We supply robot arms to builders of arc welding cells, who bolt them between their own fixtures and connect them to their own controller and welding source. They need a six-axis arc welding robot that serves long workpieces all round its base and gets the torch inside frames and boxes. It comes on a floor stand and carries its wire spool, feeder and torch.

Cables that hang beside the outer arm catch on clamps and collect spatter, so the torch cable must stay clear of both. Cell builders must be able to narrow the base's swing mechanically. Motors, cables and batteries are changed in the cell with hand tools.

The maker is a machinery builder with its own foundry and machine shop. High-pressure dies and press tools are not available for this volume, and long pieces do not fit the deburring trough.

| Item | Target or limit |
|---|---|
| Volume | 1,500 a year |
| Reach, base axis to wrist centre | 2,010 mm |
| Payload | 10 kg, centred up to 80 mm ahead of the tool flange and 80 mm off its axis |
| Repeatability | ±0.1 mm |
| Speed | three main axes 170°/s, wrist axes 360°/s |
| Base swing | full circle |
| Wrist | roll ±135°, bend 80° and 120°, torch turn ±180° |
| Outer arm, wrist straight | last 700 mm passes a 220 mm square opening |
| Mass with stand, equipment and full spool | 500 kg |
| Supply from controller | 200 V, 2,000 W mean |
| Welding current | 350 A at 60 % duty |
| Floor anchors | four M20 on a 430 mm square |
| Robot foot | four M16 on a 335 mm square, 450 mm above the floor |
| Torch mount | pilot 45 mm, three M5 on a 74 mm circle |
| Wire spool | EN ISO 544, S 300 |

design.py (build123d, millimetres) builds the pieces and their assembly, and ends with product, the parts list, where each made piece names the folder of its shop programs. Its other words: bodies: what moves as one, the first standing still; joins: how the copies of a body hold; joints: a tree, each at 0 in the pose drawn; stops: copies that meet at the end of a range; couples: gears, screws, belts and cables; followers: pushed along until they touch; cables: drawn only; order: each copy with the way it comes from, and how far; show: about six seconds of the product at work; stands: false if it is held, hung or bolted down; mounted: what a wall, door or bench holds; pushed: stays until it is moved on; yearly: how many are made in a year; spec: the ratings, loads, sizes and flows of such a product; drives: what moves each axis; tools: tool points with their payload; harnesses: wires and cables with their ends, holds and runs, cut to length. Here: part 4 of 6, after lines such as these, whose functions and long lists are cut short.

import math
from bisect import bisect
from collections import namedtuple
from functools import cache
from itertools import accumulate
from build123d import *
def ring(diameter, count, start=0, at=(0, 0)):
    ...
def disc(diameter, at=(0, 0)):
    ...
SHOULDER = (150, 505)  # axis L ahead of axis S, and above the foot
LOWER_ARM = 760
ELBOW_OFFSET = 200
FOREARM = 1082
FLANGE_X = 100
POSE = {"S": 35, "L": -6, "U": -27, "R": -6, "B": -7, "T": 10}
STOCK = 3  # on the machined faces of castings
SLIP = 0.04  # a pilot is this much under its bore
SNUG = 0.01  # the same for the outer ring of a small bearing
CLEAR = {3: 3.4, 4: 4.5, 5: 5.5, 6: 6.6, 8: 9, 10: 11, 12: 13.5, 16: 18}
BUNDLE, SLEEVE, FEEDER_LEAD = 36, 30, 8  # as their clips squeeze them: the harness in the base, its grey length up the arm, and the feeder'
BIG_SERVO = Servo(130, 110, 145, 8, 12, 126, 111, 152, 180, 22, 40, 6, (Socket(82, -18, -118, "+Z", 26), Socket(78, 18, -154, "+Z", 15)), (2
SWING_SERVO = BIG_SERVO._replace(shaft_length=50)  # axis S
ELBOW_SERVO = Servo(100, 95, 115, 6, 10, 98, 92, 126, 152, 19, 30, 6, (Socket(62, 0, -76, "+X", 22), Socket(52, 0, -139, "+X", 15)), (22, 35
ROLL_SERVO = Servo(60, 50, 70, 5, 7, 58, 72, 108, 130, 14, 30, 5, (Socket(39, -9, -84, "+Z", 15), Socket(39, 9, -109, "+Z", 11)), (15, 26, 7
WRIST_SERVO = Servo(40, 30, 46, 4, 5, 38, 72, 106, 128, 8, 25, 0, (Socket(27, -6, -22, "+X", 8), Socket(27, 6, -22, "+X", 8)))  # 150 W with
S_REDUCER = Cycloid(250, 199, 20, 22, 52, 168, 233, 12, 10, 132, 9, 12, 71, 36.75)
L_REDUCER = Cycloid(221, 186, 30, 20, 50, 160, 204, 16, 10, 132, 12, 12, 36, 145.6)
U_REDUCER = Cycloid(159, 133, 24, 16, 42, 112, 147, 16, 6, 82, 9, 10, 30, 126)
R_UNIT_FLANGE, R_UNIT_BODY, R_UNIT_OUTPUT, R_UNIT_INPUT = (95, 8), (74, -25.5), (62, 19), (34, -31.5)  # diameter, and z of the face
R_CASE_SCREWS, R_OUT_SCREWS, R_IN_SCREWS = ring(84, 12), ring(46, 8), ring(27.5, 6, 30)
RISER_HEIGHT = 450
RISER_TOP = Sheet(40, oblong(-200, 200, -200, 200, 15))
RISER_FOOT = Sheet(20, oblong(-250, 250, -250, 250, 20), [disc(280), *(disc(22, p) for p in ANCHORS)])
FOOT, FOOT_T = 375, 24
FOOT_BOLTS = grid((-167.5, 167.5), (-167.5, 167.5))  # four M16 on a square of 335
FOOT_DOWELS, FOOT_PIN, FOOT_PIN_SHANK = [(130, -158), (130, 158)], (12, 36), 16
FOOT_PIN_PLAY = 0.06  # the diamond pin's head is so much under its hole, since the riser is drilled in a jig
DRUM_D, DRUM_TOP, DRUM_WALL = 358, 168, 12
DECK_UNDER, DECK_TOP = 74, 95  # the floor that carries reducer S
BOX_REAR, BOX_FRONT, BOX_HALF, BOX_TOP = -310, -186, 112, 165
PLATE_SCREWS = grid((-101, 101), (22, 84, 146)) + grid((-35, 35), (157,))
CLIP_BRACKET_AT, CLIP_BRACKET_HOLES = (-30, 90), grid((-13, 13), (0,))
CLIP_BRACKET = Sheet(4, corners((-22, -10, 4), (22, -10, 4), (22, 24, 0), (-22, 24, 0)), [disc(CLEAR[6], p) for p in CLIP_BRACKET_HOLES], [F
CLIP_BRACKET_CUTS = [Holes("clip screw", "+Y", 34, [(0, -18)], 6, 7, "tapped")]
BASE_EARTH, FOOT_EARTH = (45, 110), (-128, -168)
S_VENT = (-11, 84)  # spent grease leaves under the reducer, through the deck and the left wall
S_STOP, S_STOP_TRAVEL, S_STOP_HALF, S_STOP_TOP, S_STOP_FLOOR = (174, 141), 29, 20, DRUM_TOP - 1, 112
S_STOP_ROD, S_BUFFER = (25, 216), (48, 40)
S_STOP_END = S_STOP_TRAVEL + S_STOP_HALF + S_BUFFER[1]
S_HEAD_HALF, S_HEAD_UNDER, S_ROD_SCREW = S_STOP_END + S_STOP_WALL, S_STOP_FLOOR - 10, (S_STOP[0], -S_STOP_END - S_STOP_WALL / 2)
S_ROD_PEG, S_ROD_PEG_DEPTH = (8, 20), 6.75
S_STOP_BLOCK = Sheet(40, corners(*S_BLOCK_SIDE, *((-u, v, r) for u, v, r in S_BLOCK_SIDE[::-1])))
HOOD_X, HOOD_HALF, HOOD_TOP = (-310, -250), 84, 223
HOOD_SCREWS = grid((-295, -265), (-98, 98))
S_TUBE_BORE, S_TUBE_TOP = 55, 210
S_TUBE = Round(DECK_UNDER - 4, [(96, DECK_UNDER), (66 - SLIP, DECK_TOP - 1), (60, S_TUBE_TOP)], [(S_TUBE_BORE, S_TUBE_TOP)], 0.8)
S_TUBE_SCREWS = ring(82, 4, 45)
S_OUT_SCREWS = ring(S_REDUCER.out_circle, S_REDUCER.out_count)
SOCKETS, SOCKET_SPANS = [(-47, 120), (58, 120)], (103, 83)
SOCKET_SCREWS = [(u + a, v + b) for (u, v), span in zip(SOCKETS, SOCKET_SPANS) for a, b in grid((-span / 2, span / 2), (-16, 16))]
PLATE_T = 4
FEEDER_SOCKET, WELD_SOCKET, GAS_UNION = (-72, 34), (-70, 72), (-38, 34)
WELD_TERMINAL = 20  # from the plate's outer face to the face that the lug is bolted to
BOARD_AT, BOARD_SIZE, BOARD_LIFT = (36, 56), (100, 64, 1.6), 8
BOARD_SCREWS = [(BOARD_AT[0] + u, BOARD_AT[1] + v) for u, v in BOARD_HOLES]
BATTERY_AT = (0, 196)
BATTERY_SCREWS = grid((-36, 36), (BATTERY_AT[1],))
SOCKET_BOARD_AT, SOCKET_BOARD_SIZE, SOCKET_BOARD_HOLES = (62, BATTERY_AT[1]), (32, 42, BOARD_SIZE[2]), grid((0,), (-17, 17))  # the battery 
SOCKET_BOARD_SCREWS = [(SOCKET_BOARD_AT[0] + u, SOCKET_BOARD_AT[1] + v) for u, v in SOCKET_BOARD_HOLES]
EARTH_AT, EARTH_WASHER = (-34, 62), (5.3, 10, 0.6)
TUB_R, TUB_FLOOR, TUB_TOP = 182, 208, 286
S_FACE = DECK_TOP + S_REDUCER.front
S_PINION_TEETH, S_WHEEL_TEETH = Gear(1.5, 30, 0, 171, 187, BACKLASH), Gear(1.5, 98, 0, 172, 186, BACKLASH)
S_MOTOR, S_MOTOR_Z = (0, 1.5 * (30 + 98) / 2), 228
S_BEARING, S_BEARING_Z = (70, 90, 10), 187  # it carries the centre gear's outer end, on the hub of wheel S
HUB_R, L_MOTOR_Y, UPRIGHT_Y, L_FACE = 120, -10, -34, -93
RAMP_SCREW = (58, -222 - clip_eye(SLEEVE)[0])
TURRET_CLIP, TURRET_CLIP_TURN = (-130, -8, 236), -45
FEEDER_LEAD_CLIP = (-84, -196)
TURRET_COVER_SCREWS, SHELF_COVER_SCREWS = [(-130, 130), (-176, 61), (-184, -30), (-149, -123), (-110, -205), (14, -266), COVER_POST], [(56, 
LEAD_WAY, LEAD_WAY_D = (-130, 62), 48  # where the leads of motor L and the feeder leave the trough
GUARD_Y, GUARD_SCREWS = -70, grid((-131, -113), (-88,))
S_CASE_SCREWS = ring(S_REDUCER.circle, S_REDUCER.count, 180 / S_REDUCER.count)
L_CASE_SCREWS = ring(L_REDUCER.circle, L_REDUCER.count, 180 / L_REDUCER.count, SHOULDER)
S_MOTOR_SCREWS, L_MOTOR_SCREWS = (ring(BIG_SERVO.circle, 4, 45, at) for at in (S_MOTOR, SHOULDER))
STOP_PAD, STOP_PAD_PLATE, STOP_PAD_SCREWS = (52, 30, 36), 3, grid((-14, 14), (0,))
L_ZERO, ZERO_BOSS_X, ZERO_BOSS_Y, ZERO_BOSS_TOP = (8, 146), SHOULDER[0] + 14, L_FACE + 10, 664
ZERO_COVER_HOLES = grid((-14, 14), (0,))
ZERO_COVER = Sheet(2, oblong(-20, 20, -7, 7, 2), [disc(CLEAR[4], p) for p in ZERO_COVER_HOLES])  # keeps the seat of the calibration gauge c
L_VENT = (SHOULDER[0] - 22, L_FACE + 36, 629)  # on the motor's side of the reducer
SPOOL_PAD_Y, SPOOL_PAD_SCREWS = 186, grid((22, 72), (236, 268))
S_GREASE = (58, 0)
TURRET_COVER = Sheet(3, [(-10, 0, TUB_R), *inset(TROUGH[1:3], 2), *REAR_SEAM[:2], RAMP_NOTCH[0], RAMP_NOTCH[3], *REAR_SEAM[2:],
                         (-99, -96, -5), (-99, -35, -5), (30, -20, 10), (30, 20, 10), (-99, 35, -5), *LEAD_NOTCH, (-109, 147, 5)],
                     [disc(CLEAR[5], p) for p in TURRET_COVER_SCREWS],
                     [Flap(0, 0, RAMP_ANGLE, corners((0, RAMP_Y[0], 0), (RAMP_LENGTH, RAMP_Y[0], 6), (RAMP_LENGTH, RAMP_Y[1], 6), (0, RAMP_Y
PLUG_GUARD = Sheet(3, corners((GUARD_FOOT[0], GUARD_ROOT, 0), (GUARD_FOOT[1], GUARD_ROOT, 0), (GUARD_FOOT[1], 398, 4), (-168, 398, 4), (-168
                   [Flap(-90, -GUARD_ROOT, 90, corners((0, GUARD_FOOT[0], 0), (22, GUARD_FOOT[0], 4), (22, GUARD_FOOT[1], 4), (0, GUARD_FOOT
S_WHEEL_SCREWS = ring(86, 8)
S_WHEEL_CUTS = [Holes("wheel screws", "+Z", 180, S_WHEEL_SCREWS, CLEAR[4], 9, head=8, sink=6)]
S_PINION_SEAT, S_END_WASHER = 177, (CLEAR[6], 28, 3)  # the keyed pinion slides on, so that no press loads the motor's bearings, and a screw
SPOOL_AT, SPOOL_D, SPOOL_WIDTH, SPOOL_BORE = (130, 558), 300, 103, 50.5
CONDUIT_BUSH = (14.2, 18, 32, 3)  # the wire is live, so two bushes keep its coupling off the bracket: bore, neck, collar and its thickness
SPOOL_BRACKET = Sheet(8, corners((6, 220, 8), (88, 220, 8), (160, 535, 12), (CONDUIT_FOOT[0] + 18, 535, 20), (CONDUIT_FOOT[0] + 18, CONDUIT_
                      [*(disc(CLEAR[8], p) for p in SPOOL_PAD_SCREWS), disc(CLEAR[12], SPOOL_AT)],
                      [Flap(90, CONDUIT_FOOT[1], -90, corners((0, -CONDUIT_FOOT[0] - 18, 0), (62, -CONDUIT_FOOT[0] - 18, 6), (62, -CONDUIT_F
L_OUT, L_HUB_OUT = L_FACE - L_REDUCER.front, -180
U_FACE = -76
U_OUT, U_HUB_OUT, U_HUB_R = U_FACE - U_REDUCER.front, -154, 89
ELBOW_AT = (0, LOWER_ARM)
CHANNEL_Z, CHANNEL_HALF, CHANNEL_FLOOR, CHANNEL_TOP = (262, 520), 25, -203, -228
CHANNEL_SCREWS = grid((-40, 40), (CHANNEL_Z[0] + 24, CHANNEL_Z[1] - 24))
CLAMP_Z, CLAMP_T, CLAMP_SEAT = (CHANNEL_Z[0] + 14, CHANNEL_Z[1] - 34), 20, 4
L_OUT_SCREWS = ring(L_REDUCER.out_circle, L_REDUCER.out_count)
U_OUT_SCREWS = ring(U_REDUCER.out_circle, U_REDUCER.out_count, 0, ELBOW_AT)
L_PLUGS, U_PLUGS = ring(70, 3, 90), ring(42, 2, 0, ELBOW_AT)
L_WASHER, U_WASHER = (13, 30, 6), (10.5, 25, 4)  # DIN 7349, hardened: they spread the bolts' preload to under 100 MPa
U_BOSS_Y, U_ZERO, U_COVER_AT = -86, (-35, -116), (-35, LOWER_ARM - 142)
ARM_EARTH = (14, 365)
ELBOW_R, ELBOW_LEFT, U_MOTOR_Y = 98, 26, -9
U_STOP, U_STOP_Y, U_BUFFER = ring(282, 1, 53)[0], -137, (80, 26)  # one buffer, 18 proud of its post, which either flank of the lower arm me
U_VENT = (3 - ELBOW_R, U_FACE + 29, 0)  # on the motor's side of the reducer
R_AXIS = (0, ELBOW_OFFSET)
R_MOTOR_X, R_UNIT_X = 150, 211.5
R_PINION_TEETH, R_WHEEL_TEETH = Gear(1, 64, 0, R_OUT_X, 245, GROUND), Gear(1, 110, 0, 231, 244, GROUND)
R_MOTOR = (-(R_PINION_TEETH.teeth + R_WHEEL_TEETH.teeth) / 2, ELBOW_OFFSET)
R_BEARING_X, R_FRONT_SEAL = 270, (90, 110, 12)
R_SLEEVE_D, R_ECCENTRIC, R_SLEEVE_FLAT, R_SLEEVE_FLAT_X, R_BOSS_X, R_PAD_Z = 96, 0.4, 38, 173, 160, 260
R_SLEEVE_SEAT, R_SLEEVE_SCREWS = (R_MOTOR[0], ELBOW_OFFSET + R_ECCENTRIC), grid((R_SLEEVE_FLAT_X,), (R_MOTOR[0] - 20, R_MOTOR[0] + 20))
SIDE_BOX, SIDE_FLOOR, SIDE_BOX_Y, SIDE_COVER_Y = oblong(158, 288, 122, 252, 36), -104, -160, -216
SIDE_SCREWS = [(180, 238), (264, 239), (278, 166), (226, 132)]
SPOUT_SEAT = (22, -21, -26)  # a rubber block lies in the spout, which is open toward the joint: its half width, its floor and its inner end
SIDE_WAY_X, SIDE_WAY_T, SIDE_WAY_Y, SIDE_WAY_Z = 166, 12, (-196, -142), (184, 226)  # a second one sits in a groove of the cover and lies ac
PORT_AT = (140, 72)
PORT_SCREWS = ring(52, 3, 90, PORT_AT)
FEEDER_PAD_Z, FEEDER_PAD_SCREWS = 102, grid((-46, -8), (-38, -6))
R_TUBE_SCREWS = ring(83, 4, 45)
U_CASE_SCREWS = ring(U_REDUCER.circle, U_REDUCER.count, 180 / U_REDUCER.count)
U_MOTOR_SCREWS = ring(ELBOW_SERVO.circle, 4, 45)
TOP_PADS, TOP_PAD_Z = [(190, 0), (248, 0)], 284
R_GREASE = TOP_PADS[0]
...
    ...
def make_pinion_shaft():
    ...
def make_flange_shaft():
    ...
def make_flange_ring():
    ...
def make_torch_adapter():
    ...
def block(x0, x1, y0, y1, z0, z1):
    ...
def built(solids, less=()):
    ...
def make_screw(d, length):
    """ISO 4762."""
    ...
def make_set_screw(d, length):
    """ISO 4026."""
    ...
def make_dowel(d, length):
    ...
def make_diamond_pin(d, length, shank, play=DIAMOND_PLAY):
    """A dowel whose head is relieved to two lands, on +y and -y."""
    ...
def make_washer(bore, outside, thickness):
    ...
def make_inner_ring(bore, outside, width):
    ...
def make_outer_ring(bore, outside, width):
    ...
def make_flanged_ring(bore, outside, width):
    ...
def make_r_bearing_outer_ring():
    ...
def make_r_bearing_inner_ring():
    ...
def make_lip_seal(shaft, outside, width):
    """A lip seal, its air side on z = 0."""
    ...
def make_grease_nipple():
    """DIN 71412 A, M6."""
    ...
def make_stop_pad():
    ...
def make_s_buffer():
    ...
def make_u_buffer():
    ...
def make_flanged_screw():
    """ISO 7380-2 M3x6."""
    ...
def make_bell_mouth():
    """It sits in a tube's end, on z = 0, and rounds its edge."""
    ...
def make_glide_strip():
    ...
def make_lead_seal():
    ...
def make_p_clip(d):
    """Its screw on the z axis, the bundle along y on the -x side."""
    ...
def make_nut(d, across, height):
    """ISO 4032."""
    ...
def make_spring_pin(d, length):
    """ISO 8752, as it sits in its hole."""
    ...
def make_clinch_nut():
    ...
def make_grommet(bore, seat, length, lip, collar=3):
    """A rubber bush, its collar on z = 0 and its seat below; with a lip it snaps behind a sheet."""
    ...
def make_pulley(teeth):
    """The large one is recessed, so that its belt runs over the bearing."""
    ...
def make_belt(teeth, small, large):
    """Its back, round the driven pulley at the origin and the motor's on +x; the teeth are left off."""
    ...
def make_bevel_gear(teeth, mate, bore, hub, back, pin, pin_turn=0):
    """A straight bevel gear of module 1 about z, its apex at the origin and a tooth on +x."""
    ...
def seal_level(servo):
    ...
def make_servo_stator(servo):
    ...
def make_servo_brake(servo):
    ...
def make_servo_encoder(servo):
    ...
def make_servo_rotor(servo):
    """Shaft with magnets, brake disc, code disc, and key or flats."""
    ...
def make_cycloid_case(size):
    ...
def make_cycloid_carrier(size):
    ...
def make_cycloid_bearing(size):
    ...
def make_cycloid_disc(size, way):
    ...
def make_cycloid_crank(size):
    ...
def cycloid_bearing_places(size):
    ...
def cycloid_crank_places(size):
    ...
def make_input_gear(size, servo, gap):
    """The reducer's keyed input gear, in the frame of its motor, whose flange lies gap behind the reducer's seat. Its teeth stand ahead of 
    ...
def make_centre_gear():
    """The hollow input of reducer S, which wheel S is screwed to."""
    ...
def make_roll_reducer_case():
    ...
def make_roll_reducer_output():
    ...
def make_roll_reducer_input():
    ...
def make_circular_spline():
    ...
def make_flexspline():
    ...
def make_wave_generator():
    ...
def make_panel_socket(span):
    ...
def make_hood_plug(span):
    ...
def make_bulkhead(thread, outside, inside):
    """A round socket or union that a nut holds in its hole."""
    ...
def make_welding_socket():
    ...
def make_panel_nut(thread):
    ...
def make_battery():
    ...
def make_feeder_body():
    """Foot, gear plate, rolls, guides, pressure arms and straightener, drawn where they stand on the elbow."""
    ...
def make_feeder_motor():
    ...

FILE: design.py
def make_gas_valve():
    x, z = GAS_VALVE
    return built([block(x - 14, x + 34, -12, 8, z - 16, z + 12), mound(disc(34, (x + 2, z)), "Y", -12, -52, 5), rod(10, "Y", GAS_INLET[1], -12, GAS_INLET[::2])],
                 [rod(4, "Y", -2, 8, p) for p in VALVE_SCREWS])


def make_torch_cable_plug():
    """The power pin, which takes current, gas and wire from the feeder and has the switch loop's contacts in its collar, and the sleeve that grips the jacket."""
    (pin, length), (start, tip), face, cable = POWER_PIN, TORCH_PLUG_X, FEEDER_X[1], TORCH_CABLE_D / 2
    r = (pin - SLIP) / 2
    return built([spun([(2.5, face - length), (r - 1, face - length), (r, face - length + 1), (r, face), (17, face), (17, start), (cable + 2.5, tip), (cable, tip), (cable, start), (2.5, start)])])


# The torch is drawn along x, where it sits on the flange
def make_torch_mount():
    holes = [rod(CLEAR[5], "X", MOUNT_X, MOUNT_X + 5, p) for p in MOUNT_SCREWS]
    holes += [rod(4 + SNUG, "X", MOUNT_X, MOUNT_X + 5, *MOUNT_DOWEL), rod(24.1, "X", *SWIVEL_X[1:]), rod(30.1, "X", SWIVEL_X[2] - 6.05, SWIVEL_X[2])]
    return built([rod(86, "X", MOUNT_X, MOUNT_X + 5), rod(63, "X", MOUNT_X, 178), rod(MOUNT_PILOT - SLIP, "X", SWIVEL_X[1], MOUNT_X), rod(30, "X", 178, NECK_X)], holes)


def make_torch_swivel():
    """The cable's side of the mount's rotary union for current, gas, wire and switch loop; it doesn't turn with axis T."""
    return built([rod(34, "X", SWIVEL_X[0], SWIVEL_X[1] - 0.1), rod(24, "X", SWIVEL_X[0], SWIVEL_X[2]), rod(30, "X", SWIVEL_X[2] - 6, SWIVEL_X[2])])


def make_torch_boot():
    folds = [(31 - 3 * k - dip, 178 + 10 * k + shift) for k in range(4) for dip, shift in ((0, 0), (0, 4), (5, 7))]
    return built([spot("+X", 0) * spun([(15, 178), *folds, (18, 218), (15, 218)])])


NECK_END = Pos(NECK_BEND_X, 0, -NECK_R) * Rot(0, NECK_ANGLE, 0) * Pos(NECK_RUN, 0, NECK_R)


def make_torch_neck():
    bend = Solid.revolve(Face(rim(disc(NECK_D), "X", NECK_BEND_X)), NECK_ANGLE, Axis((NECK_BEND_X, 0, -NECK_R), (0, 1, 0)))
    return built([rod(NECK_D, "X", NECK_X, NECK_BEND_X), bend, NECK_END * rod(NECK_D, "X", -NECK_RUN, 0)])


def make_torch_nozzle():
    """Gas nozzle with the diffuser and contact tip in it."""
    return built([spot("+X", 0) * spun([(0.6, 0), (13, 0), (13, 50), (10, NOZZLE_LENGTH), (8, NOZZLE_LENGTH), (10.5, 50), (10.5, 20), (6, 20), (6, 44), (4, 46), (3, NOZZLE_LENGTH), (0.6, NOZZLE_LENGTH)])])


# ================================================================ where things stand
BASE = Pos(0, 0, RISER_HEIGHT)
TURRET = BASE * Rot(0, 0, POSE["S"])
LOWER = TURRET * Pos(SHOULDER[0], 0, SHOULDER[1]) * Rot(0, POSE["L"], 0)
ELBOW = LOWER * Pos(0, 0, LOWER_ARM) * Rot(0, -POSE["U"], 0)
FORE = ELBOW * Pos(0, 0, ELBOW_OFFSET) * Rot(POSE["R"], 0, 0)
FORK_TIP = FORE * Pos(FOREARM, 0, 0)
WRIST = FORK_TIP * Rot(0, -POSE["B"], 0)
FLANGE = WRIST * Rot(POSE["T"], 0, 0)


def turn(angle):
    return Rot(0, 0, angle)


def up(height):
    return Pos(0, 0, height)


def toward(start, aim):
    """Turns x from one place on a face toward another."""
    return turn(math.degrees(math.atan2(aim[1] - start[1], aim[0] - start[0])))


def meshing(wheel, pinion, line, wheel_turn=0):
    """How far a pinion is turned so that it meshes with a wheel, from whose axis it lies at the angle line."""
    return line + 180 + (180 + (line - wheel_turn) * wheel.teeth) % 360 / pinion.teeth


PLATE_OUT = BOX_REAR - PLATE_T
AT_BOARD = BASE * spot("+X", BOX_REAR + BOARD_LIFT, *BOARD_AT)
AT_SOCKET_BOARD = BASE * spot("+X", BOX_REAR + BOARD_LIFT, *SOCKET_BOARD_AT)
AT_EARTHS = [BASE * spot("+X", BOX_REAR, *EARTH_AT), BASE * spot("-X", BOX_FRONT, *BASE_EARTH), BASE * spot("+Z", FOOT_T + 1, *FOOT_EARTH),
             LOWER * spot("-Y", CHANNEL_FLOOR, *ARM_EARTH), FORE * spot("+Y", B_FLOOR + 1, *FORK_EARTH)]
AT_CLIP_BRACKET = BASE * spot("-X", BOX_FRONT, *CLIP_BRACKET_AT)
AT_BASE_CLIP = AT_CLIP_BRACKET * spots(*CLIP_BRACKET_CUTS[0][1:4])[0]
AT_S_STOP = BASE * Pos(S_STOP[0], 0, S_STOP[1])
AT_L_STOPS = [TURRET * at for at in l_stop_faces()]
AT_U_STOP = ELBOW * spot("-Y", U_STOP_Y, *U_STOP)
AT_ZERO_COVERS = [TURRET * Pos(ZERO_BOSS_X, ZERO_BOSS_Y, ZERO_BOSS_TOP), LOWER * spot("+Y", U_BOSS_Y, *U_COVER_AT)]
AT_TURRET_CLIP = TURRET * Pos(*TURRET_CLIP) * turn(TURRET_CLIP_TURN + 180)
AT_RAMP_CLIP = TURRET * up(TUB_TOP) * flap_frame(TURRET_COVER.flaps[0], TURRET_COVER.thickness)[0] * spot("-Z", 0, *RAMP_SCREW) * turn(-90)
AT_LEAD_CLIPS = [TURRET * Pos(*FEEDER_LEAD_CLIP, TUB_TOP + TURRET_COVER.thickness) * turn(50), *(LOWER * at * turn(180) for at in spots("-Y", CHANNEL_TOP - 2, CHANNEL_SCREWS[2:])),
                 ELBOW * Pos(*FEEDER_CLIP) * turn(180)]
AT_S_REDUCER = BASE * spot("-Z", S_FACE)
AT_S_CASE = TURRET * spot("-Z", S_FACE)
AT_S_MOTOR = TURRET * spot("-Z", S_MOTOR_Z, *S_MOTOR) * turn(180)
AT_S_PINION = TURRET * Pos(*S_MOTOR) * turn(meshing(S_WHEEL_TEETH, S_PINION_TEETH, 90))
AT_L_CASE, AT_L_REDUCER = TURRET * spot("-Y", L_FACE, *SHOULDER), LOWER * spot("-Y", L_FACE)
AT_L_MOTOR = TURRET * spot("-Y", L_MOTOR_Y, *SHOULDER) * turn(180)
AT_U_CASE, AT_U_REDUCER = ELBOW * spot("-Y", U_FACE), LOWER * spot("-Y", U_FACE, *ELBOW_AT)
AT_U_MOTOR = ELBOW * spot("-Y", U_MOTOR_Y)
AT_BARREL = ELBOW * spot("+X", 0, *R_AXIS)
AT_R_DRIVE = ELBOW * spot("+X", 0, *R_MOTOR)
AT_R_MOTOR, AT_R_UNIT = AT_R_DRIVE * up(R_MOTOR_X) * turn(180), AT_R_DRIVE * up(R_UNIT_X)
AT_R_PINION = AT_R_DRIVE * turn(meshing(R_WHEEL_TEETH, R_PINION_TEETH, 180, POSE["R"]))
AT_ROLL = FORE * spot("+X", 0)
AT_B_PLATE, AT_T_PLATE = FORE * spot("+Y", B_FLOOR, *B_MOTOR) * turn(180), FORE * spot("-Y", T_FLOOR, *T_MOTOR)
AT_B_MOTOR, AT_T_MOTOR = AT_B_PLATE * turn(-90), AT_T_PLATE * turn(-90)
AT_B_FIXED, AT_B_OUTPUT = FORK_TIP * spot("+Y", 0), WRIST * spot("+Y", 0)
AT_T_FIXED, AT_TRUNNION = FORK_TIP * spot("-Y", 0), WRIST * spot("-Y", 0)
AT_BEVEL = WRIST * spot("-Y", JACK[0]) * turn(180 / BEVEL_TEETH[0])
AT_B_INPUT, AT_T_INPUT = AT_B_FIXED * up(B_FLOOR) * turn(180), AT_T_FIXED * up(-T_FLOOR) * turn(180)
AT_T_SHAFT = AT_BEVEL * up(T_SHAFT_LIFT)
AT_PULLEYS = [at * up(PULLEY_LIFT) for at in (AT_B_MOTOR, AT_B_INPUT, AT_T_MOTOR, AT_T_SHAFT)]
BELT_LIFT = PULLEY_LIFT + 1 + PULLEY_FACE / 2
B_SLOPE, T_SLOPE = (math.degrees(math.atan2(z, FOREARM - x)) for x, z in (B_MOTOR, T_MOTOR))
AT_WRIST_BORE, AT_FLANGE = WRIST * spot("+X", 0), FLANGE * spot("+X", 0)
AT_CARTRIDGE = WRIST * spot("+X", 0, *JACK)
JACK_TURN = meshing(T_WHEEL_TEETH, T_PINION_TEETH, 180, POSE["T"])
AT_JACK = AT_CARTRIDGE * turn(JACK_TURN)
AT_SPOOL = TURRET * spot("+Y", SPOOL_PAD_Y + SPOOL_BRACKET.thickness, *SPOOL_AT)
AT_SPOOL_BRACKET = TURRET * spot("-Y", SPOOL_PAD_Y + SPOOL_BRACKET.thickness)
AT_CONDUIT = AT_SPOOL_BRACKET * flap_frame(SPOOL_BRACKET.flaps[0], SPOOL_BRACKET.thickness)[0] * Pos(*SPOOL_BRACKET.flaps[0].holes[0][0][:2], SPOOL_BRACKET.thickness)
AT_COUPLING = AT_CONDUIT * up(CONDUIT_BUSH[3])


if __name__ == "__main__":
    assembly = Compound(children=[
        # --- riser and base
        up(0) * make_riser_foot(),  # Riser foot-1
        up(RISER_FOOT.thickness) * make_riser_column(),  # Riser column-1
        BASE * up(-RISER_TOP.thickness) * make_riser_top(),  # Riser top-1
        BASE * make_base(),  # Base-1
        BASE * spot("+Z", -FOOT_PIN_SHANK, *FOOT_DOWELS[0]) * make_dowel(*FOOT_PIN),  # Foot dowel-1
        BASE * spot("+Z", -FOOT_PIN_SHANK, *FOOT_DOWELS[1]) * toward(*FOOT_DOWELS) * make_diamond_pin(*FOOT_PIN, FOOT_PIN_SHANK, FOOT_PIN_PLAY),  # Foot diamond pin-1
        *[BASE * at * make_washer(17, 30, 3) for at in spots("+Z", FOOT_T - 1, FOOT_BOLTS)],  # Foot washer
        *[BASE * at * make_screw(16, 55) for at in spots("+Z", FOOT_T + 2, FOOT_BOLTS)],  # Foot bolt
        BASE * make_s_cable_tube(),  # S cable tube-1
        *[BASE * at * make_screw(5, 12) for at in spots("-Z", S_TUBE.start, S_TUBE_SCREWS)],  # S tube screw
        *[BASE * at * make_bell_mouth() for at in (spot("-Z", S_TUBE.start), up(S_TUBE_TOP))],  # Bell mouth
        BASE * make_glide_plate(),  # Glide plate-1
        BASE * make_glide_strip(),  # Glide strip-1
        BASE * spot("+X", S_STOP[0] - S_STOP_BLOCK.thickness / 2) * make_s_stop_block(),  # S stop block-1
        AT_S_STOP * spot("+Y", 0) * make_s_stop_rod(),  # S stop rod-1
        BASE * spot("+Z", S_STOP[1] + S_STOP_ROD[0] / 2 - S_ROD_PEG_DEPTH + S_ROD_PEG[1], *S_ROD_SCREW) * make_set_screw(*S_ROD_PEG),  # S rod screw-1
        *[AT_S_STOP * at * make_s_buffer() for at in (spot("-Y", S_STOP_END), spot("+Y", -S_STOP_END))],  # S buffer
        AT_CLIP_BRACKET * make_clip_bracket(),  # Clip bracket-1
        *[AT_CLIP_BRACKET * at * make_screw(6, 16) for at in spots("+Z", CLIP_BRACKET.thickness, CLIP_BRACKET_HOLES)],  # Clip bracket screw
        AT_BASE_CLIP * make_p_clip(BUNDLE),  # Base clip-1
        AT_BASE_CLIP * up(2) * make_screw(6, 8),  # Base clip screw-1
        BASE * spot("+X", PLATE_OUT) * make_connector_plate(),  # Connector plate-1
        *[BASE * at * make_screw(5, 12) for at in spots("-X", PLATE_OUT, PLATE_SCREWS)],  # Plate screw
        BASE * spot("-X", PLATE_OUT, *SOCKETS[0]) * make_panel_socket(SOCKET_SPANS[0]),  # Power socket-1
        BASE * spot("-X", PLATE_OUT, *SOCKETS[0]) * make_hood_plug(SOCKET_SPANS[0]),  # Power plug-1
        BASE * spot("-X", PLATE_OUT, *SOCKETS[1]) * make_panel_socket(SOCKET_SPANS[1]),  # Panel socket-1
        BASE * spot("-X", PLATE_OUT, *SOCKETS[1]) * make_hood_plug(SOCKET_SPANS[1]),  # Controller plug-1
        *[BASE * at * make_screw(4, 8) for at in spots("-X", PLATE_OUT - 4, SOCKET_SCREWS)],  # Socket screw
        BASE * spot("-X", PLATE_OUT, *FEEDER_SOCKET) * make_bulkhead(20, 24, 16),  # Feeder socket-1
        BASE * spot("-X", PLATE_OUT, *FEEDER_SOCKET) * up(-PLATE_T - 4) * make_panel_nut(20),  # Feeder socket nut-1
        BASE * spot("-X", PLATE_OUT, *WELD_SOCKET) * make_welding_socket(),  # Welding socket-1
        BASE * spot("+X", PLATE_OUT + WELD_TERMINAL, *WELD_SOCKET) * make_screw(10, 16),  # Lug bolt-1
        BASE * spot("-X", PLATE_OUT, *WELD_SOCKET) * up(-PLATE_T - 4) * make_panel_nut(20),  # Welding socket nut-1
        BASE * spot("-X", PLATE_OUT, *GAS_UNION) * make_bulkhead(14, 20, 16),  # Gas union-1
        BASE * spot("-X", PLATE_OUT, *GAS_UNION) * up(-PLATE_T - 4) * make_panel_nut(14),  # Gas union nut-1
        *[at * make_washer(*EARTH_WASHER) for at in AT_EARTHS],  # Earth washer
        *[at * up(EARTH_WASHER[2]) * make_screw(5, 8) for at in AT_EARTHS],  # Earth screw
        AT_BOARD * make_battery_board(),  # Battery board-1
        AT_SOCKET_BOARD * make_socket_board(),  # Socket board-1
        *[BASE * at * make_washer(3.2, 6, BOARD_LIFT) for at in spots("+X", BOX_REAR, BOARD_SCREWS + SOCKET_BOARD_SCREWS)],  # Board spacer
        *[BASE * at * make_screw(3, 14) for at in spots("+X", BOX_REAR + BOARD_LIFT + BOARD_SIZE[2], BOARD_SCREWS + SOCKET_BOARD_SCREWS)],  # Board screw
        BASE * spot("+X", BOX_REAR, *BATTERY_AT) * make_battery(),  # Battery-1
        *[BASE * at * make_screw(3, 6) for at in spots("+X", BOX_REAR + 2, BATTERY_SCREWS)],  # Battery screw
        BASE * Pos(sum(HOOD_X) / 2, 0, HOOD_TOP - 2) * make_battery_hood(),  # Battery hood-1
        *[BASE * at * make_screw(5, 10) for at in spots("+Z", BOX_TOP + 2, HOOD_SCREWS)],  # Hood screw
        # --- axis S
        AT_S_CASE * make_cycloid_case(S_REDUCER),  # S reducer case-1
        *[AT_S_CASE * at * make_cycloid_bearing(S_REDUCER) for at in cycloid_bearing_places(S_REDUCER)],  # S reducer bearing
        AT_S_REDUCER * make_cycloid_carrier(S_REDUCER),  # S reducer carrier-1
        AT_S_REDUCER * make_cycloid_disc(S_REDUCER, 1),  # S reducer first disc-1
        AT_S_REDUCER * make_cycloid_disc(S_REDUCER, -1),  # S reducer second disc-1
        *[AT_S_REDUCER * at * make_cycloid_crank(S_REDUCER) for at in cycloid_crank_places(S_REDUCER)],  # S reducer crank
        AT_S_CASE * make_centre_gear(),  # S reducer centre gear-1
        *[BASE * at * make_screw(12, 40) for at in spots("-Z", DECK_UNDER, S_OUT_SCREWS)],  # S output bolt
        *[TURRET * at * make_screw(10, 40) for at in spots("-Z", S_FACE - S_REDUCER.flange, S_CASE_SCREWS)],  # S case screw
        TURRET * make_s_wheel(),  # S wheel-1
        *[TURRET * at * make_screw(4, 12) for at in spots("+Z", S_WHEEL_CUTS[0].level, S_WHEEL_SCREWS)],  # S wheel screw
        TURRET * up(S_BEARING_Z) * make_outer_ring(*S_BEARING),  # S wheel bearing outer ring-1

        TURRET * up(S_BEARING_Z) * make_inner_ring(*S_BEARING),  # S wheel bearing inner ring-1
        TURRET * make_turret(),  # Turret-1
        TURRET * spot("-Z", TUB_FLOOR - 1) * make_lip_seal(60, 80, 8),  # S seal-1
        AT_S_MOTOR * make_servo_stator(SWING_SERVO),  # S motor stator-1
        AT_S_MOTOR * make_servo_brake(SWING_SERVO),  # S motor brake-1
        AT_S_MOTOR * make_servo_encoder(SWING_SERVO),  # S motor encoder-1
        AT_S_MOTOR * up(seal_level(SWING_SERVO)) * make_lip_seal(*SWING_SERVO.seal),  # S motor seal-1
        AT_S_PINION * spot("-Z", S_MOTOR_Z) * make_servo_rotor(SWING_SERVO),  # S motor rotor-1
        AT_S_PINION * make_s_pinion(),  # S pinion-1
        AT_S_PINION * spot("-Z", S_PINION_SEAT) * make_washer(*S_END_WASHER),  # S pinion washer-1
        AT_S_PINION * spot("-Z", S_PINION_SEAT - S_END_WASHER[2]) * make_screw(6, 16),  # S pinion screw-1
        *[TURRET * at * make_screw(8, 25) for at in spots("+Z", S_MOTOR_Z + BIG_SERVO.flange, S_MOTOR_SCREWS)],  # S motor screw
        TURRET * spot("+Z", TUB_FLOOR, *S_GREASE) * make_grease_nipple(),  # S nipple-1
        BASE * spot("+Y", DRUM_D / 2 - 2, *S_VENT) * make_set_screw(10, 10),  # S vent screw-1
        AT_TURRET_CLIP * make_p_clip(BUNDLE),  # Turret clip-1
        *[TURRET * at * make_screw(6, 12) for at in spots("+Z", TURRET_CLIP[2] + 2, [TURRET_CLIP[:2]])],  # Turret clip screw
        TURRET * up(TUB_TOP) * make_turret_cover(),  # Turret cover-1
        TURRET * spot("-Z", TUB_TOP, *FEEDER_LEAD_CLIP) * make_clinch_nut(),  # Clinch nut-1
        *[TURRET * at * make_screw(5, 12) for at in spots("+Z", TUB_TOP + 3, TURRET_COVER_SCREWS)],  # Turret cover screw
        TURRET * up(TUB_TOP) * make_shelf_cover(),  # Shelf cover-1
        *[TURRET * at * make_screw(5, 12) for at in spots("+Z", TUB_TOP + 3, SHELF_COVER_SCREWS)],  # Shelf cover screw
        TURRET * spot("-Y", GUARD_Y) * make_plug_guard(),  # Plug guard-1
        *[TURRET * at * make_screw(5, 8) for at in spots("+Z", TUB_TOP + 3 + PLUG_GUARD.thickness, GUARD_SCREWS)],  # Plug guard screw
        TURRET * spot("+Z", TUB_TOP + 3, *LEAD_WAY) * make_grommet(40, LEAD_WAY_D, 3, 1.5),  # Turret grommet-1
        AT_RAMP_CLIP * make_p_clip(SLEEVE),  # Ramp clip-1
        AT_RAMP_CLIP * spot("-Z", -TURRET_COVER.thickness) * make_screw(6, 12),  # Ramp screw-1
        AT_RAMP_CLIP * up(2) * make_nut(6, 10, 5.2),  # Ramp nut-1
        *[at * make_p_clip(FEEDER_LEAD) for at in AT_LEAD_CLIPS],  # Lead clip
        *[at * up(2) * make_screw(6, 10) for at in (AT_LEAD_CLIPS[0], AT_LEAD_CLIPS[-1])],  # Lead clip screw
        *[at * up(2) * make_screw(6, 16) for at in AT_LEAD_CLIPS[1:-1]],  # Arm clip screw
        # --- axis L
        AT_L_CASE * make_cycloid_case(L_REDUCER),  # L reducer case-1
        *[AT_L_CASE * at * make_cycloid_bearing(L_REDUCER) for at in cycloid_bearing_places(L_REDUCER)],  # L reducer bearing
        AT_L_REDUCER * make_cycloid_carrier(L_REDUCER),  # L reducer carrier-1
        AT_L_REDUCER * make_cycloid_disc(L_REDUCER, 1),  # L reducer first disc-1
        AT_L_REDUCER * make_cycloid_disc(L_REDUCER, -1),  # L reducer second disc-1
        *[AT_L_REDUCER * at * make_cycloid_crank(L_REDUCER) for at in cycloid_crank_places(L_REDUCER)],  # L reducer crank
        AT_L_MOTOR * make_input_gear(L_REDUCER, BIG_SERVO, L_MOTOR_Y - L_FACE),  # L reducer input gear-1
        *[TURRET * at * make_screw(10, 40) for at in spots("-Y", L_FACE - L_REDUCER.flange, L_CASE_SCREWS)],  # L case screw
        AT_L_MOTOR * make_servo_stator(BIG_SERVO),  # L motor stator-1
        AT_L_MOTOR * make_servo_brake(BIG_SERVO),  # L motor brake-1
        AT_L_MOTOR * make_servo_encoder(BIG_SERVO),  # L motor encoder-1
        AT_L_MOTOR * up(seal_level(BIG_SERVO)) * make_lip_seal(*BIG_SERVO.seal),  # L motor seal-1
        AT_L_MOTOR * make_servo_rotor(BIG_SERVO),  # L motor rotor-1
        AT_L_MOTOR * up(L_MOTOR_Y - L_FACE - L_REDUCER.back) * make_screw(6, 25),  # L gear screw-1
        *[TURRET * at * make_screw(8, 25) for at in spots("+Y", L_MOTOR_Y + BIG_SERVO.flange, L_MOTOR_SCREWS)],  # L motor screw
        *[at * make_stop_pad() for at in AT_L_STOPS],  # Stop pad
        *[at * Pos(*p, STOP_PAD_PLATE) * make_screw(5, 12) for at in AT_L_STOPS for p in STOP_PAD_SCREWS],  # Stop pad screw
        TURRET * Pos(*L_VENT) * make_screw(6, 8),  # L vent screw-1
        *[at * make_zero_cover() for at in AT_ZERO_COVERS],  # Zero cover
        *[at * Pos(*p, ZERO_COVER.thickness) * make_screw(4, 8) for at in AT_ZERO_COVERS for p in ZERO_COVER_HOLES],  # Zero cover screw
        LOWER * make_lower_arm(),  # Lower arm-1
        *[LOWER * at * make_washer(*L_WASHER) for at in spots("-Y", L_HUB_OUT, L_OUT_SCREWS)],  # L output washer
        *[LOWER * at * make_screw(12, 60) for at in spots("-Y", L_HUB_OUT - L_WASHER[2], L_OUT_SCREWS)],  # L output bolt
        LOWER * spot("-Y", L_HUB_OUT - STOCK) * make_grease_nipple(),  # L nipple-1
        *[LOWER * at * make_screw(6, 8) for at in spots("-Y", L_HUB_OUT - STOCK, L_PLUGS)],  # L hub plug
        *[LOWER * Pos(0, CHANNEL_TOP, z) * make_harness_clamp() for z in CLAMP_Z],  # Harness clamp
        LOWER * spot("-Y", CHANNEL_TOP - CHANNEL_HALF, 0, sum(CHANNEL_Z) / 2) * turn(90) * make_harness_cover(),  # Harness cover-1
        *[LOWER * at * make_screw(6, 12) for at in spots("-Y", CHANNEL_TOP - 2, CHANNEL_SCREWS[:2])],  # Harness cover screw
        # --- axis U
        AT_U_CASE * make_cycloid_case(U_REDUCER),  # U reducer case-1
        *[AT_U_CASE * at * make_cycloid_bearing(U_REDUCER) for at in cycloid_bearing_places(U_REDUCER)],  # U reducer bearing
        AT_U_REDUCER * make_cycloid_carrier(U_REDUCER),  # U reducer carrier-1
        AT_U_REDUCER * make_cycloid_disc(U_REDUCER, 1),  # U reducer first disc-1
        AT_U_REDUCER * make_cycloid_disc(U_REDUCER, -1),  # U reducer second disc-1
        *[AT_U_REDUCER * at * make_cycloid_crank(U_REDUCER) for at in cycloid_crank_places(U_REDUCER)],  # U reducer crank
        AT_U_MOTOR * make_input_gear(U_REDUCER, ELBOW_SERVO, U_MOTOR_Y - U_FACE),  # U reducer input gear-1
        *[ELBOW * at * make_screw(6, 30) for at in spots("-Y", U_FACE - U_REDUCER.flange, U_CASE_SCREWS)],  # U case screw
        *[LOWER * at * make_washer(*U_WASHER) for at in spots("-Y", U_OUT - 24, U_OUT_SCREWS)],  # U output washer
        *[LOWER * at * make_screw(10, 45) for at in spots("-Y", U_OUT - 24 - U_WASHER[2], U_OUT_SCREWS)],  # U output bolt
        LOWER * spot("-Y", U_HUB_OUT - STOCK, *ELBOW_AT) * make_grease_nipple(),  # U nipple-1
        *[LOWER * at * make_screw(6, 8) for at in spots("-Y", U_HUB_OUT - STOCK, U_PLUGS)],  # U hub plug
        ELBOW * make_elbow_housing(),  # Elbow housing-1
        ELBOW * spot("-X", *U_VENT) * make_screw(6, 8),  # U vent screw-1
        AT_U_STOP * make_u_buffer(),  # U buffer-1
        AT_U_STOP * up(U_BUFFER[1] - 13) * make_screw(12, 40),  # U buffer screw-1
        AT_U_MOTOR * make_servo_stator(ELBOW_SERVO),  # U motor stator-1
        AT_U_MOTOR * make_servo_brake(ELBOW_SERVO),  # U motor brake-1
        AT_U_MOTOR * make_servo_encoder(ELBOW_SERVO),  # U motor encoder-1
        AT_U_MOTOR * up(seal_level(ELBOW_SERVO)) * make_lip_seal(*ELBOW_SERVO.seal),  # U motor seal-1
        AT_U_MOTOR * make_servo_rotor(ELBOW_SERVO),  # U motor rotor-1
        AT_U_MOTOR * up(U_MOTOR_Y - U_FACE - U_REDUCER.back) * make_screw(6, 25),  # U gear screw-1
        *[ELBOW * at * make_screw(6, 20) for at in spots("+Y", U_MOTOR_Y + ELBOW_SERVO.flange, U_MOTOR_SCREWS)],  # U motor screw
        ELBOW * spot("+Y", ELBOW_LEFT, *PORT_AT) * make_port_cover(),  # Port cover-1
        *[ELBOW * at * make_screw(4, 10) for at in spots("+Y", ELBOW_LEFT + 2, PORT_SCREWS)],  # Port cover screw
        ELBOW * make_side_cover(),  # Side cover-1
        *[ELBOW * at * make_screw(5, 50) for at in spots("-Y", SIDE_BOX_Y - 40, SIDE_SCREWS)],  # Side cover screw
        ELBOW * AT_NOZZLE * up(SPOUT_SEAT[2]) * make_elbow_grommet(),  # Elbow grommet-1
        ELBOW * spot("+X", SIDE_WAY_X) * make_lead_grommet(),  # Lead grommet-1
        # --- axis R
        AT_R_UNIT * make_roll_reducer_case(),  # R reducer case-1
        AT_R_PINION * up(R_UNIT_X) * make_roll_reducer_output(),  # R reducer output-1
        AT_R_UNIT * make_roll_reducer_input(),  # R reducer wave generator-1
        *[AT_R_UNIT * at * make_screw(3, 16) for at in spots("+Z", R_UNIT_FLANGE[1], R_CASE_SCREWS)],  # R case screw
        AT_R_PINION * make_r_pinion(),  # R pinion-1
        *[AT_R_PINION * at * make_screw(4, 20) for at in spots("+Z", R_PINION_TEETH.end, R_OUT_SCREWS)],  # R output screw
        AT_R_DRIVE * make_r_coupling(),  # R coupling-1
        *[AT_R_DRIVE * at * make_screw(3, 10) for at in spots(*R_COUPLING_CUTS[0][1:4])],  # R coupling screw
        AT_R_DRIVE * spot("+X", keyway_reach(ROLL_SERVO) + 7.7, 0, R_KEY_SCREW_X) * make_set_screw(4, 8),  # R key screw-1
        AT_R_DRIVE * make_r_drive_sleeve(),  # R drive sleeve-1
        *[ELBOW * at * make_set_screw(8, 20) for at in spots("+Z", ELBOW_OFFSET + R_SLEEVE_FLAT + 20, R_SLEEVE_SCREWS)],  # R sleeve screw
        AT_R_MOTOR * make_servo_stator(ROLL_SERVO),  # R motor stator-1
        AT_R_MOTOR * make_servo_brake(ROLL_SERVO),  # R motor brake-1
        AT_R_MOTOR * make_servo_encoder(ROLL_SERVO),  # R motor encoder-1
        AT_R_MOTOR * up(seal_level(ROLL_SERVO)) * make_lip_seal(*ROLL_SERVO.seal),  # R motor seal-1
        AT_R_DRIVE * up(R_MOTOR_X) * make_servo_rotor(ROLL_SERVO),  # R motor rotor-1
        *[AT_R_MOTOR * at * make_screw(5, 16) for at in spots("-Z", -ROLL_SERVO.flange, R_MOTOR_SCREWS)],  # R motor screw
        AT_ROLL * make_r_wheel(),  # R wheel-1
        AT_BARREL * up(R_BEARING_X) * make_r_bearing_outer_ring(),  # R bearing outer ring-1
        AT_BARREL * up(R_BEARING_X) * make_r_bearing_inner_ring(),  # R bearing inner ring-1
        AT_BARREL * make_r_bearing_cap(),  # R bearing cap-1
        *[AT_BARREL * at * make_screw(4, 16) for at in spots(*R_CAP_CUTS[0][1:4])],  # R cap screw
        AT_BARREL * spot("-Z", R_CAP.inside[0][1]) * make_lip_seal(*R_FRONT_SEAL),  # R front seal-1
        AT_BARREL * make_r_guide_tube(),  # R guide tube-1
        AT_BARREL * make_lead_cap(),  # Lead cap-1
        AT_BARREL * make_torch_tube(),  # Torch tube-1
        AT_BARREL * up(LEAD_RING_X) * make_lead_ring(),  # Lead ring-1
        *[AT_BARREL * spot(cut.side, cut.level, *cut.points[0]) * make_screw(4, 20) for cut in LEAD_CAP_TAPS],  # Torch tube screw
        *[AT_BARREL * at * make_grommet(WRIST_LEAD_D, WRIST_LEAD_D + 2, 10, 0, 1.3) for at in spots("-Z", LEAD_CAP.start, LEAD_HOLES)],  # Cap grommet
        *[AT_BARREL * at * make_screw(4, 30) for at in spots("-Z", LEAD_CAP.start, R_TUBE_SCREWS)],  # R tube screw
        ELBOW * spot("+Z", TOP_PAD_Z, *R_GREASE) * make_grease_nipple(),  # R nipple-1
        ELBOW * spot("+Y", *R_VENT) * make_set_screw(6, 8),  # R vent screw-1
        AT_ROLL * make_roll_flange(),  # Roll flange-1
        *[AT_ROLL * at * make_screw(4, 50) for at in spots(*ROLL_FLANGE_CUTS[0][1:4])],  # R wheel screw
        AT_ROLL * spot("-Z", R_SEAL_X) * make_lip_seal(*R_REAR_SEAL),  # R seal-1
        # --- forearm
        FORE * make_forearm_tube(),  # Forearm tube-1
        FORE * spot("+X", TUBE_X[0] - 8, *TUBE_DOWEL[0]) * make_dowel(6, 16),  # Tube dowel-1
        *[FORE * at * make_screw(8, 30) for at in spots("+X", TUBE_X[0] + TUBE_FLANGE, TUBE_SCREWS)],  # Tube screw
        FORE * make_fork(),  # Fork-1
        AT_ROLL * make_tube_bush(),  # Tube bush-1
        AT_ROLL * up(TUBE_X[1]) * make_lead_seal(),  # Lead seal-1
        FORE * spot("+X", TUBE_X[1] - 8, *FORK_DOWELS[0]) * make_dowel(6, 16),  # Fork dowel-1
        FORE * spot("-X", TUBE_X[1] + 8, *FORK_DOWELS[1]) * toward(*FORK_DOWELS) * make_diamond_pin(6, 16, 8),  # Fork diamond pin-1
        *[FORE * at * make_screw(8, 30) for at in spots("-X", TUBE_X[1] - TUBE_FLANGE, FORK_SCREWS)],  # Fork screw
        FORE * Pos(0, FORK_LEFT) * make_left_fork_cover(),  # Left fork cover-1
        FORE * Pos(0, FORK_RIGHT) * make_right_fork_cover(),  # Right fork cover-1
        *[FORE * at * make_screw(4, 16) for at in spots("+Y", FORK_LEFT + FORK_COVER_SEAT, FORK_COVER_SCREWS)],  # Left cover screw
        *[FORE * at * make_screw(4, 16) for at in spots("-Y", FORK_RIGHT - FORK_COVER_SEAT, FORK_COVER_SCREWS)],  # Right cover screw
        *[at * make_motor_plate() for at in (AT_B_PLATE, AT_T_PLATE)],  # Motor plate
        AT_B_INPUT * make_b_input_shaft(),  # B input shaft-1
        AT_T_SHAFT * make_t_input_shaft(),  # T input shaft-1
        *[at * make_washer(8.1, 11, 3.5) for at in (AT_B_FIXED * up(B_BEARING_Y), AT_TRUNNION * up(T_INPUT_Y[0] + INPUT_BEARING[2]))],  # Bearing spacer
        AT_TRUNNION * up(T_INPUT_Y[1]) * make_washer(8.1, 11, 1.5),  # Input spacer-1
        *[at * spot(side, SHAFT_FLAT + 5, 0, PULLEY_SCREW_Z) * make_set_screw(4, 5) for side in ("+X", "+Y") for at in AT_PULLEYS],  # Pulley screw
        # --- axis B
        AT_B_MOTOR * make_servo_stator(WRIST_SERVO),  # B motor stator-1
        AT_B_MOTOR * make_servo_brake(WRIST_SERVO),  # B motor brake-1
        AT_B_MOTOR * make_servo_encoder(WRIST_SERVO),  # B motor encoder-1
        AT_B_MOTOR * make_servo_rotor(WRIST_SERVO),  # B motor rotor-1
        *[AT_B_MOTOR * at * make_screw(4, 10) for at in spots("-Z", -WRIST_SERVO.flange, ring(WRIST_SERVO.circle, 4, 45))],  # B motor screw
        *[FORE * at * make_screw(6, 12) for at in spots("+Y", B_FLOOR + MOTOR_PLATE.thickness, B_PLATE_SCREWS)],  # B plate screw
        AT_PULLEYS[0] * make_pulley(B_BELT[1]),  # B motor pulley-1
        AT_PULLEYS[1] * make_pulley(B_BELT[2]),  # B pulley-1
        AT_B_INPUT * up(BELT_LIFT) * turn(B_SLOPE) * make_belt(*B_BELT),  # B belt-1
        AT_B_FIXED * up(39) * make_outer_ring(50, 66, 8),  # B bearing outer ring-1
        AT_B_FIXED * up(39) * make_inner_ring(50, 66, 8),  # B bearing inner ring-1
        AT_B_OUTPUT * up(CHEEK_LEFT) * make_washer(50.1, 55, 3 + B_NIP),  # B bearing spacer-1
        AT_B_FIXED * up(47) * make_washer(61, 65.9, 0.5 + B_NIP),  # B bearing shim-1
        AT_B_OUTPUT * make_b_hub(),  # B hub-1
        AT_B_OUTPUT * up(B_HUB.start) * make_washer(8, 10, 7),  # Flexspline sleeve-1
        AT_B_OUTPUT * make_flexspline(),  # B flexspline-1
        AT_B_FIXED * make_circular_spline(),  # B circular spline-1
        AT_B_FIXED * make_wave_generator(),  # B wave generator-1
        AT_B_FIXED * spot("+X", 7, 0, GENERATOR_SCREW_Y) * make_set_screw(3, 4),  # Generator screw-1
        *[AT_B_OUTPUT * at * make_screw(5, 14) for at in spots("+Z", 41, FLEXSPLINE_SCREWS)],  # Flexspline screw
        AT_B_FIXED * make_b_housing(),  # B housing-1
        AT_B_FIXED * spot("+Z", B_BEARING_Y, *B_GREASE) * make_grease_nipple(),  # B nipple-1
        FORE * spot("+Z", B_BOSS_D / 2 - 0.5, FOREARM, B_VENT_Y) * make_set_screw(5, 5),  # B vent screw-1
        *[AT_B_FIXED * at * make_screw(3, 14) for at in spots("+Z", 66, SPLINE_SCREWS)],  # Spline screw
        *[AT_B_FIXED * at * make_screw(3, 12) for at in spots("+Z", 66, B_HOUSING_SCREWS)],  # B housing screw
        AT_B_FIXED * spot("-Z", B_BEARING_Y) * make_flanged_ring(*INPUT_BEARING),  # B input bearing outer ring-1
        AT_B_FIXED * spot("-Z", B_BEARING_Y) * make_inner_ring(*INPUT_BEARING),  # B input bearing inner ring-1
        *[AT_B_FIXED * at * make_flanged_screw() for at in spots("+Z", B_BEARING_Y, B_RETAINERS)],  # Bearing screw
        AT_B_OUTPUT * up(PILOT_BEARING_Y) * make_outer_ring(*PILOT_BEARING),  # B pilot bearing outer ring-1
        AT_B_OUTPUT * up(PILOT_BEARING_Y) * make_inner_ring(*PILOT_BEARING),  # B pilot bearing inner ring-1
        # --- axis T
        AT_T_MOTOR * make_servo_stator(WRIST_SERVO),  # T motor stator-1
        AT_T_MOTOR * make_servo_brake(WRIST_SERVO),  # T motor brake-1
        AT_T_MOTOR * make_servo_encoder(WRIST_SERVO),  # T motor encoder-1
        AT_T_MOTOR * make_servo_rotor(WRIST_SERVO),  # T motor rotor-1
        *[AT_T_MOTOR * at * make_screw(4, 10) for at in spots("-Z", -WRIST_SERVO.flange, ring(WRIST_SERVO.circle, 4, 45))],  # T motor screw
        *[FORE * at * make_screw(6, 12) for at in spots("-Y", T_FLOOR - MOTOR_PLATE.thickness, T_PLATE_SCREWS)],  # T plate screw
        AT_PULLEYS[2] * make_pulley(T_BELT[1]),  # T motor pulley-1
        AT_PULLEYS[3] * make_pulley(T_BELT[2]),  # T pulley-1
        AT_T_INPUT * up(BELT_LIFT) * turn(-T_SLOPE) * make_belt(*T_BELT),  # T belt-1
        WRIST * make_wrist_body(),  # Wrist body-1
        AT_T_FIXED * up(CHEEK_BEARING_Y) * make_outer_ring(*CHEEK_BEARING),  # Cheek bearing outer ring-1
        AT_T_FIXED * up(CHEEK_BEARING_Y) * make_inner_ring(*CHEEK_BEARING),  # Cheek bearing inner ring-1
        AT_TRUNNION * make_trunnion(),  # Trunnion-1
        *[AT_TRUNNION * at * make_screw(4, 16) for at in spots("+Z", TRUNNION_CUTS[0].level, TRUNNION_SCREWS)],  # Trunnion screw
        *[AT_TRUNNION * at * make_flanged_ring(*INPUT_BEARING) for at in (up(T_INPUT_Y[0]), spot("-Z", T_INPUT_Y[1]))],  # T input bearing outer ring
        *[AT_TRUNNION * at * make_inner_ring(*INPUT_BEARING) for at in (up(T_INPUT_Y[0]), spot("-Z", T_INPUT_Y[1]))],  # T input bearing inner ring
        AT_BEVEL * make_bevel_gear(*BEVEL_TEETH, 6, 11, 20, BEVEL_PINS[0]),  # Bevel pinion-1
        AT_CARTRIDGE * make_bevel_gear(*BEVEL_TEETH[::-1], 8, 14, 22, BEVEL_PINS[1], JACK_TURN),  # Bevel wheel-1
        AT_BEVEL * spot("+X", -5, 0, BEVEL_PINS[0][1]) * make_dowel(2, 10),  # Pinion pin-1
        AT_JACK * spot("+X", -6, 0, BEVEL_PINS[1][1]) * make_spring_pin(3, 12),  # Wheel pin-1
        AT_CARTRIDGE * make_cartridge(),  # Cartridge-1
        AT_CARTRIDGE * Pos(0, ECCENTRIC, 21.5) * make_washer(31.5, 34.8, 0.5),  # Bevel shim-1

        *[WRIST * at * make_set_screw(5, 25) for at in spots("+Z", CARTRIDGE_FLAT + 25, CARTRIDGE_SCREWS)],  # Cartridge screw
        *[AT_CARTRIDGE * up(x) * make_outer_ring(10, 26, 8) for x in (22, 47)],  # Pinion bearing outer ring
        *[AT_CARTRIDGE * up(x) * make_inner_ring(10, 26, 8) for x in (22, 47)],  # Pinion bearing inner ring
        AT_JACK * make_pinion_shaft(),  # Pinion shaft-1
        WRIST * spot("+Z", CHEEK_R - 12, 6, JACK[0] + 4) * make_grease_nipple(),  # T nipple-1
        WRIST * make_wrist_cap(),  # Wrist cap-1
        WRIST * spot("+X", BLOCK_X[1] - 6, *CAP_DOWELS[0]) * make_dowel(4, 12),  # Cap dowel-1
        WRIST * spot("+X", BLOCK_X[1] - 6, *CAP_DOWELS[1]) * toward(*CAP_DOWELS) * make_diamond_pin(4, 12, 6),  # Cap diamond pin-1
        *[WRIST * at * make_screw(6, 8) for at in spots("+X", WRIST_CAP_CUTS[-1].level, [T_VENT])],  # T vent screw
        *[WRIST * at * make_screw(4, 20) for at in spots("+X", 79, CAP_SCREWS)],  # Cap screw
        *[AT_WRIST_BORE * up(x) * make_outer_ring(*T_BEARING) for x in T_BEARING_X],  # T bearing outer ring
        *[AT_WRIST_BORE * up(x) * make_inner_ring(*T_BEARING) for x in T_BEARING_X],  # T bearing inner ring
        AT_WRIST_BORE * spot("-Z", CAP_X - 1) * make_lip_seal(70, 80, 5),  # T front seal-1
        AT_WRIST_BORE * up(54) * make_lip_seal(54, 60, 3),  # T rear seal-1
        AT_FLANGE * make_flange_shaft(),  # Flange shaft-1
        AT_FLANGE * make_flange_ring(),  # Flange ring-1
        # --- welding equipment
        AT_FLANGE * make_torch_adapter(),  # Torch adapter-1
        *[AT_FLANGE * at * make_screw(4, 12) for at in spots("+Z", TORCH_ADAPTER_CUTS[0].level, TOOL_SCREWS)],  # Tool screw
        AT_FLANGE * Pos(*TOOL_DOWEL[0], FLANGE_X - 6) * make_dowel(4, 12),  # Tool dowel-1
        AT_FLANGE * Pos(*MOUNT_DOWEL[0], MOUNT_X - 6) * toward((0, 0), *MOUNT_DOWEL) * make_diamond_pin(4, 10, 6),  # Mount dowel-1
        FLANGE * make_torch_mount(),  # Torch mount-1
        WRIST * make_torch_swivel(),  # Torch swivel-1
        FLANGE * make_torch_boot(),  # Torch boot-1
        FLANGE * make_torch_neck(),  # Torch neck-1
        FLANGE * NECK_END * make_torch_nozzle(),  # Torch nozzle-1
        *[FLANGE * at * make_screw(5, 12) for at in spots("+X", MOUNT_X + 5, MOUNT_SCREWS)],  # Mount screw
        ELBOW * up(FEEDER_PAD_Z) * make_feeder_bracket(),  # Feeder bracket-1
        *[ELBOW * at * make_screw(8, 20) for at in spots("+Z", FEEDER_PAD_Z + FEEDER_BRACKET.thickness, FEEDER_PAD_SCREWS)],  # Feeder bracket screw
        ELBOW * make_feeder_body(),  # Feeder body-1
        ELBOW * spot("-Y", CURRENT_SCREW[1], *CURRENT_SCREW[::2]) * make_screw(8, 12),  # Current screw-1
        AT_BARREL * make_torch_cable_plug(),  # Torch cable plug-1
        ELBOW * spot("+Y", (POWER_PIN[0] - SLIP) / 2 + 10, PIN_SCREW_X, ELBOW_OFFSET) * make_set_screw(6, 10),  # Power pin screw-1
        ELBOW * make_feeder_motor(),  # Feeder motor-1
        *[ELBOW * at * make_screw(4, 25) for at in spots("-Y", 8, FEED_MOTOR_SCREWS)],  # Feed motor screw
        ELBOW * make_gas_valve(),  # Feeder gas valve-1
        *[ELBOW * at * make_screw(4, 25) for at in spots("+Y", 26, VALVE_SCREWS)],  # Valve screw
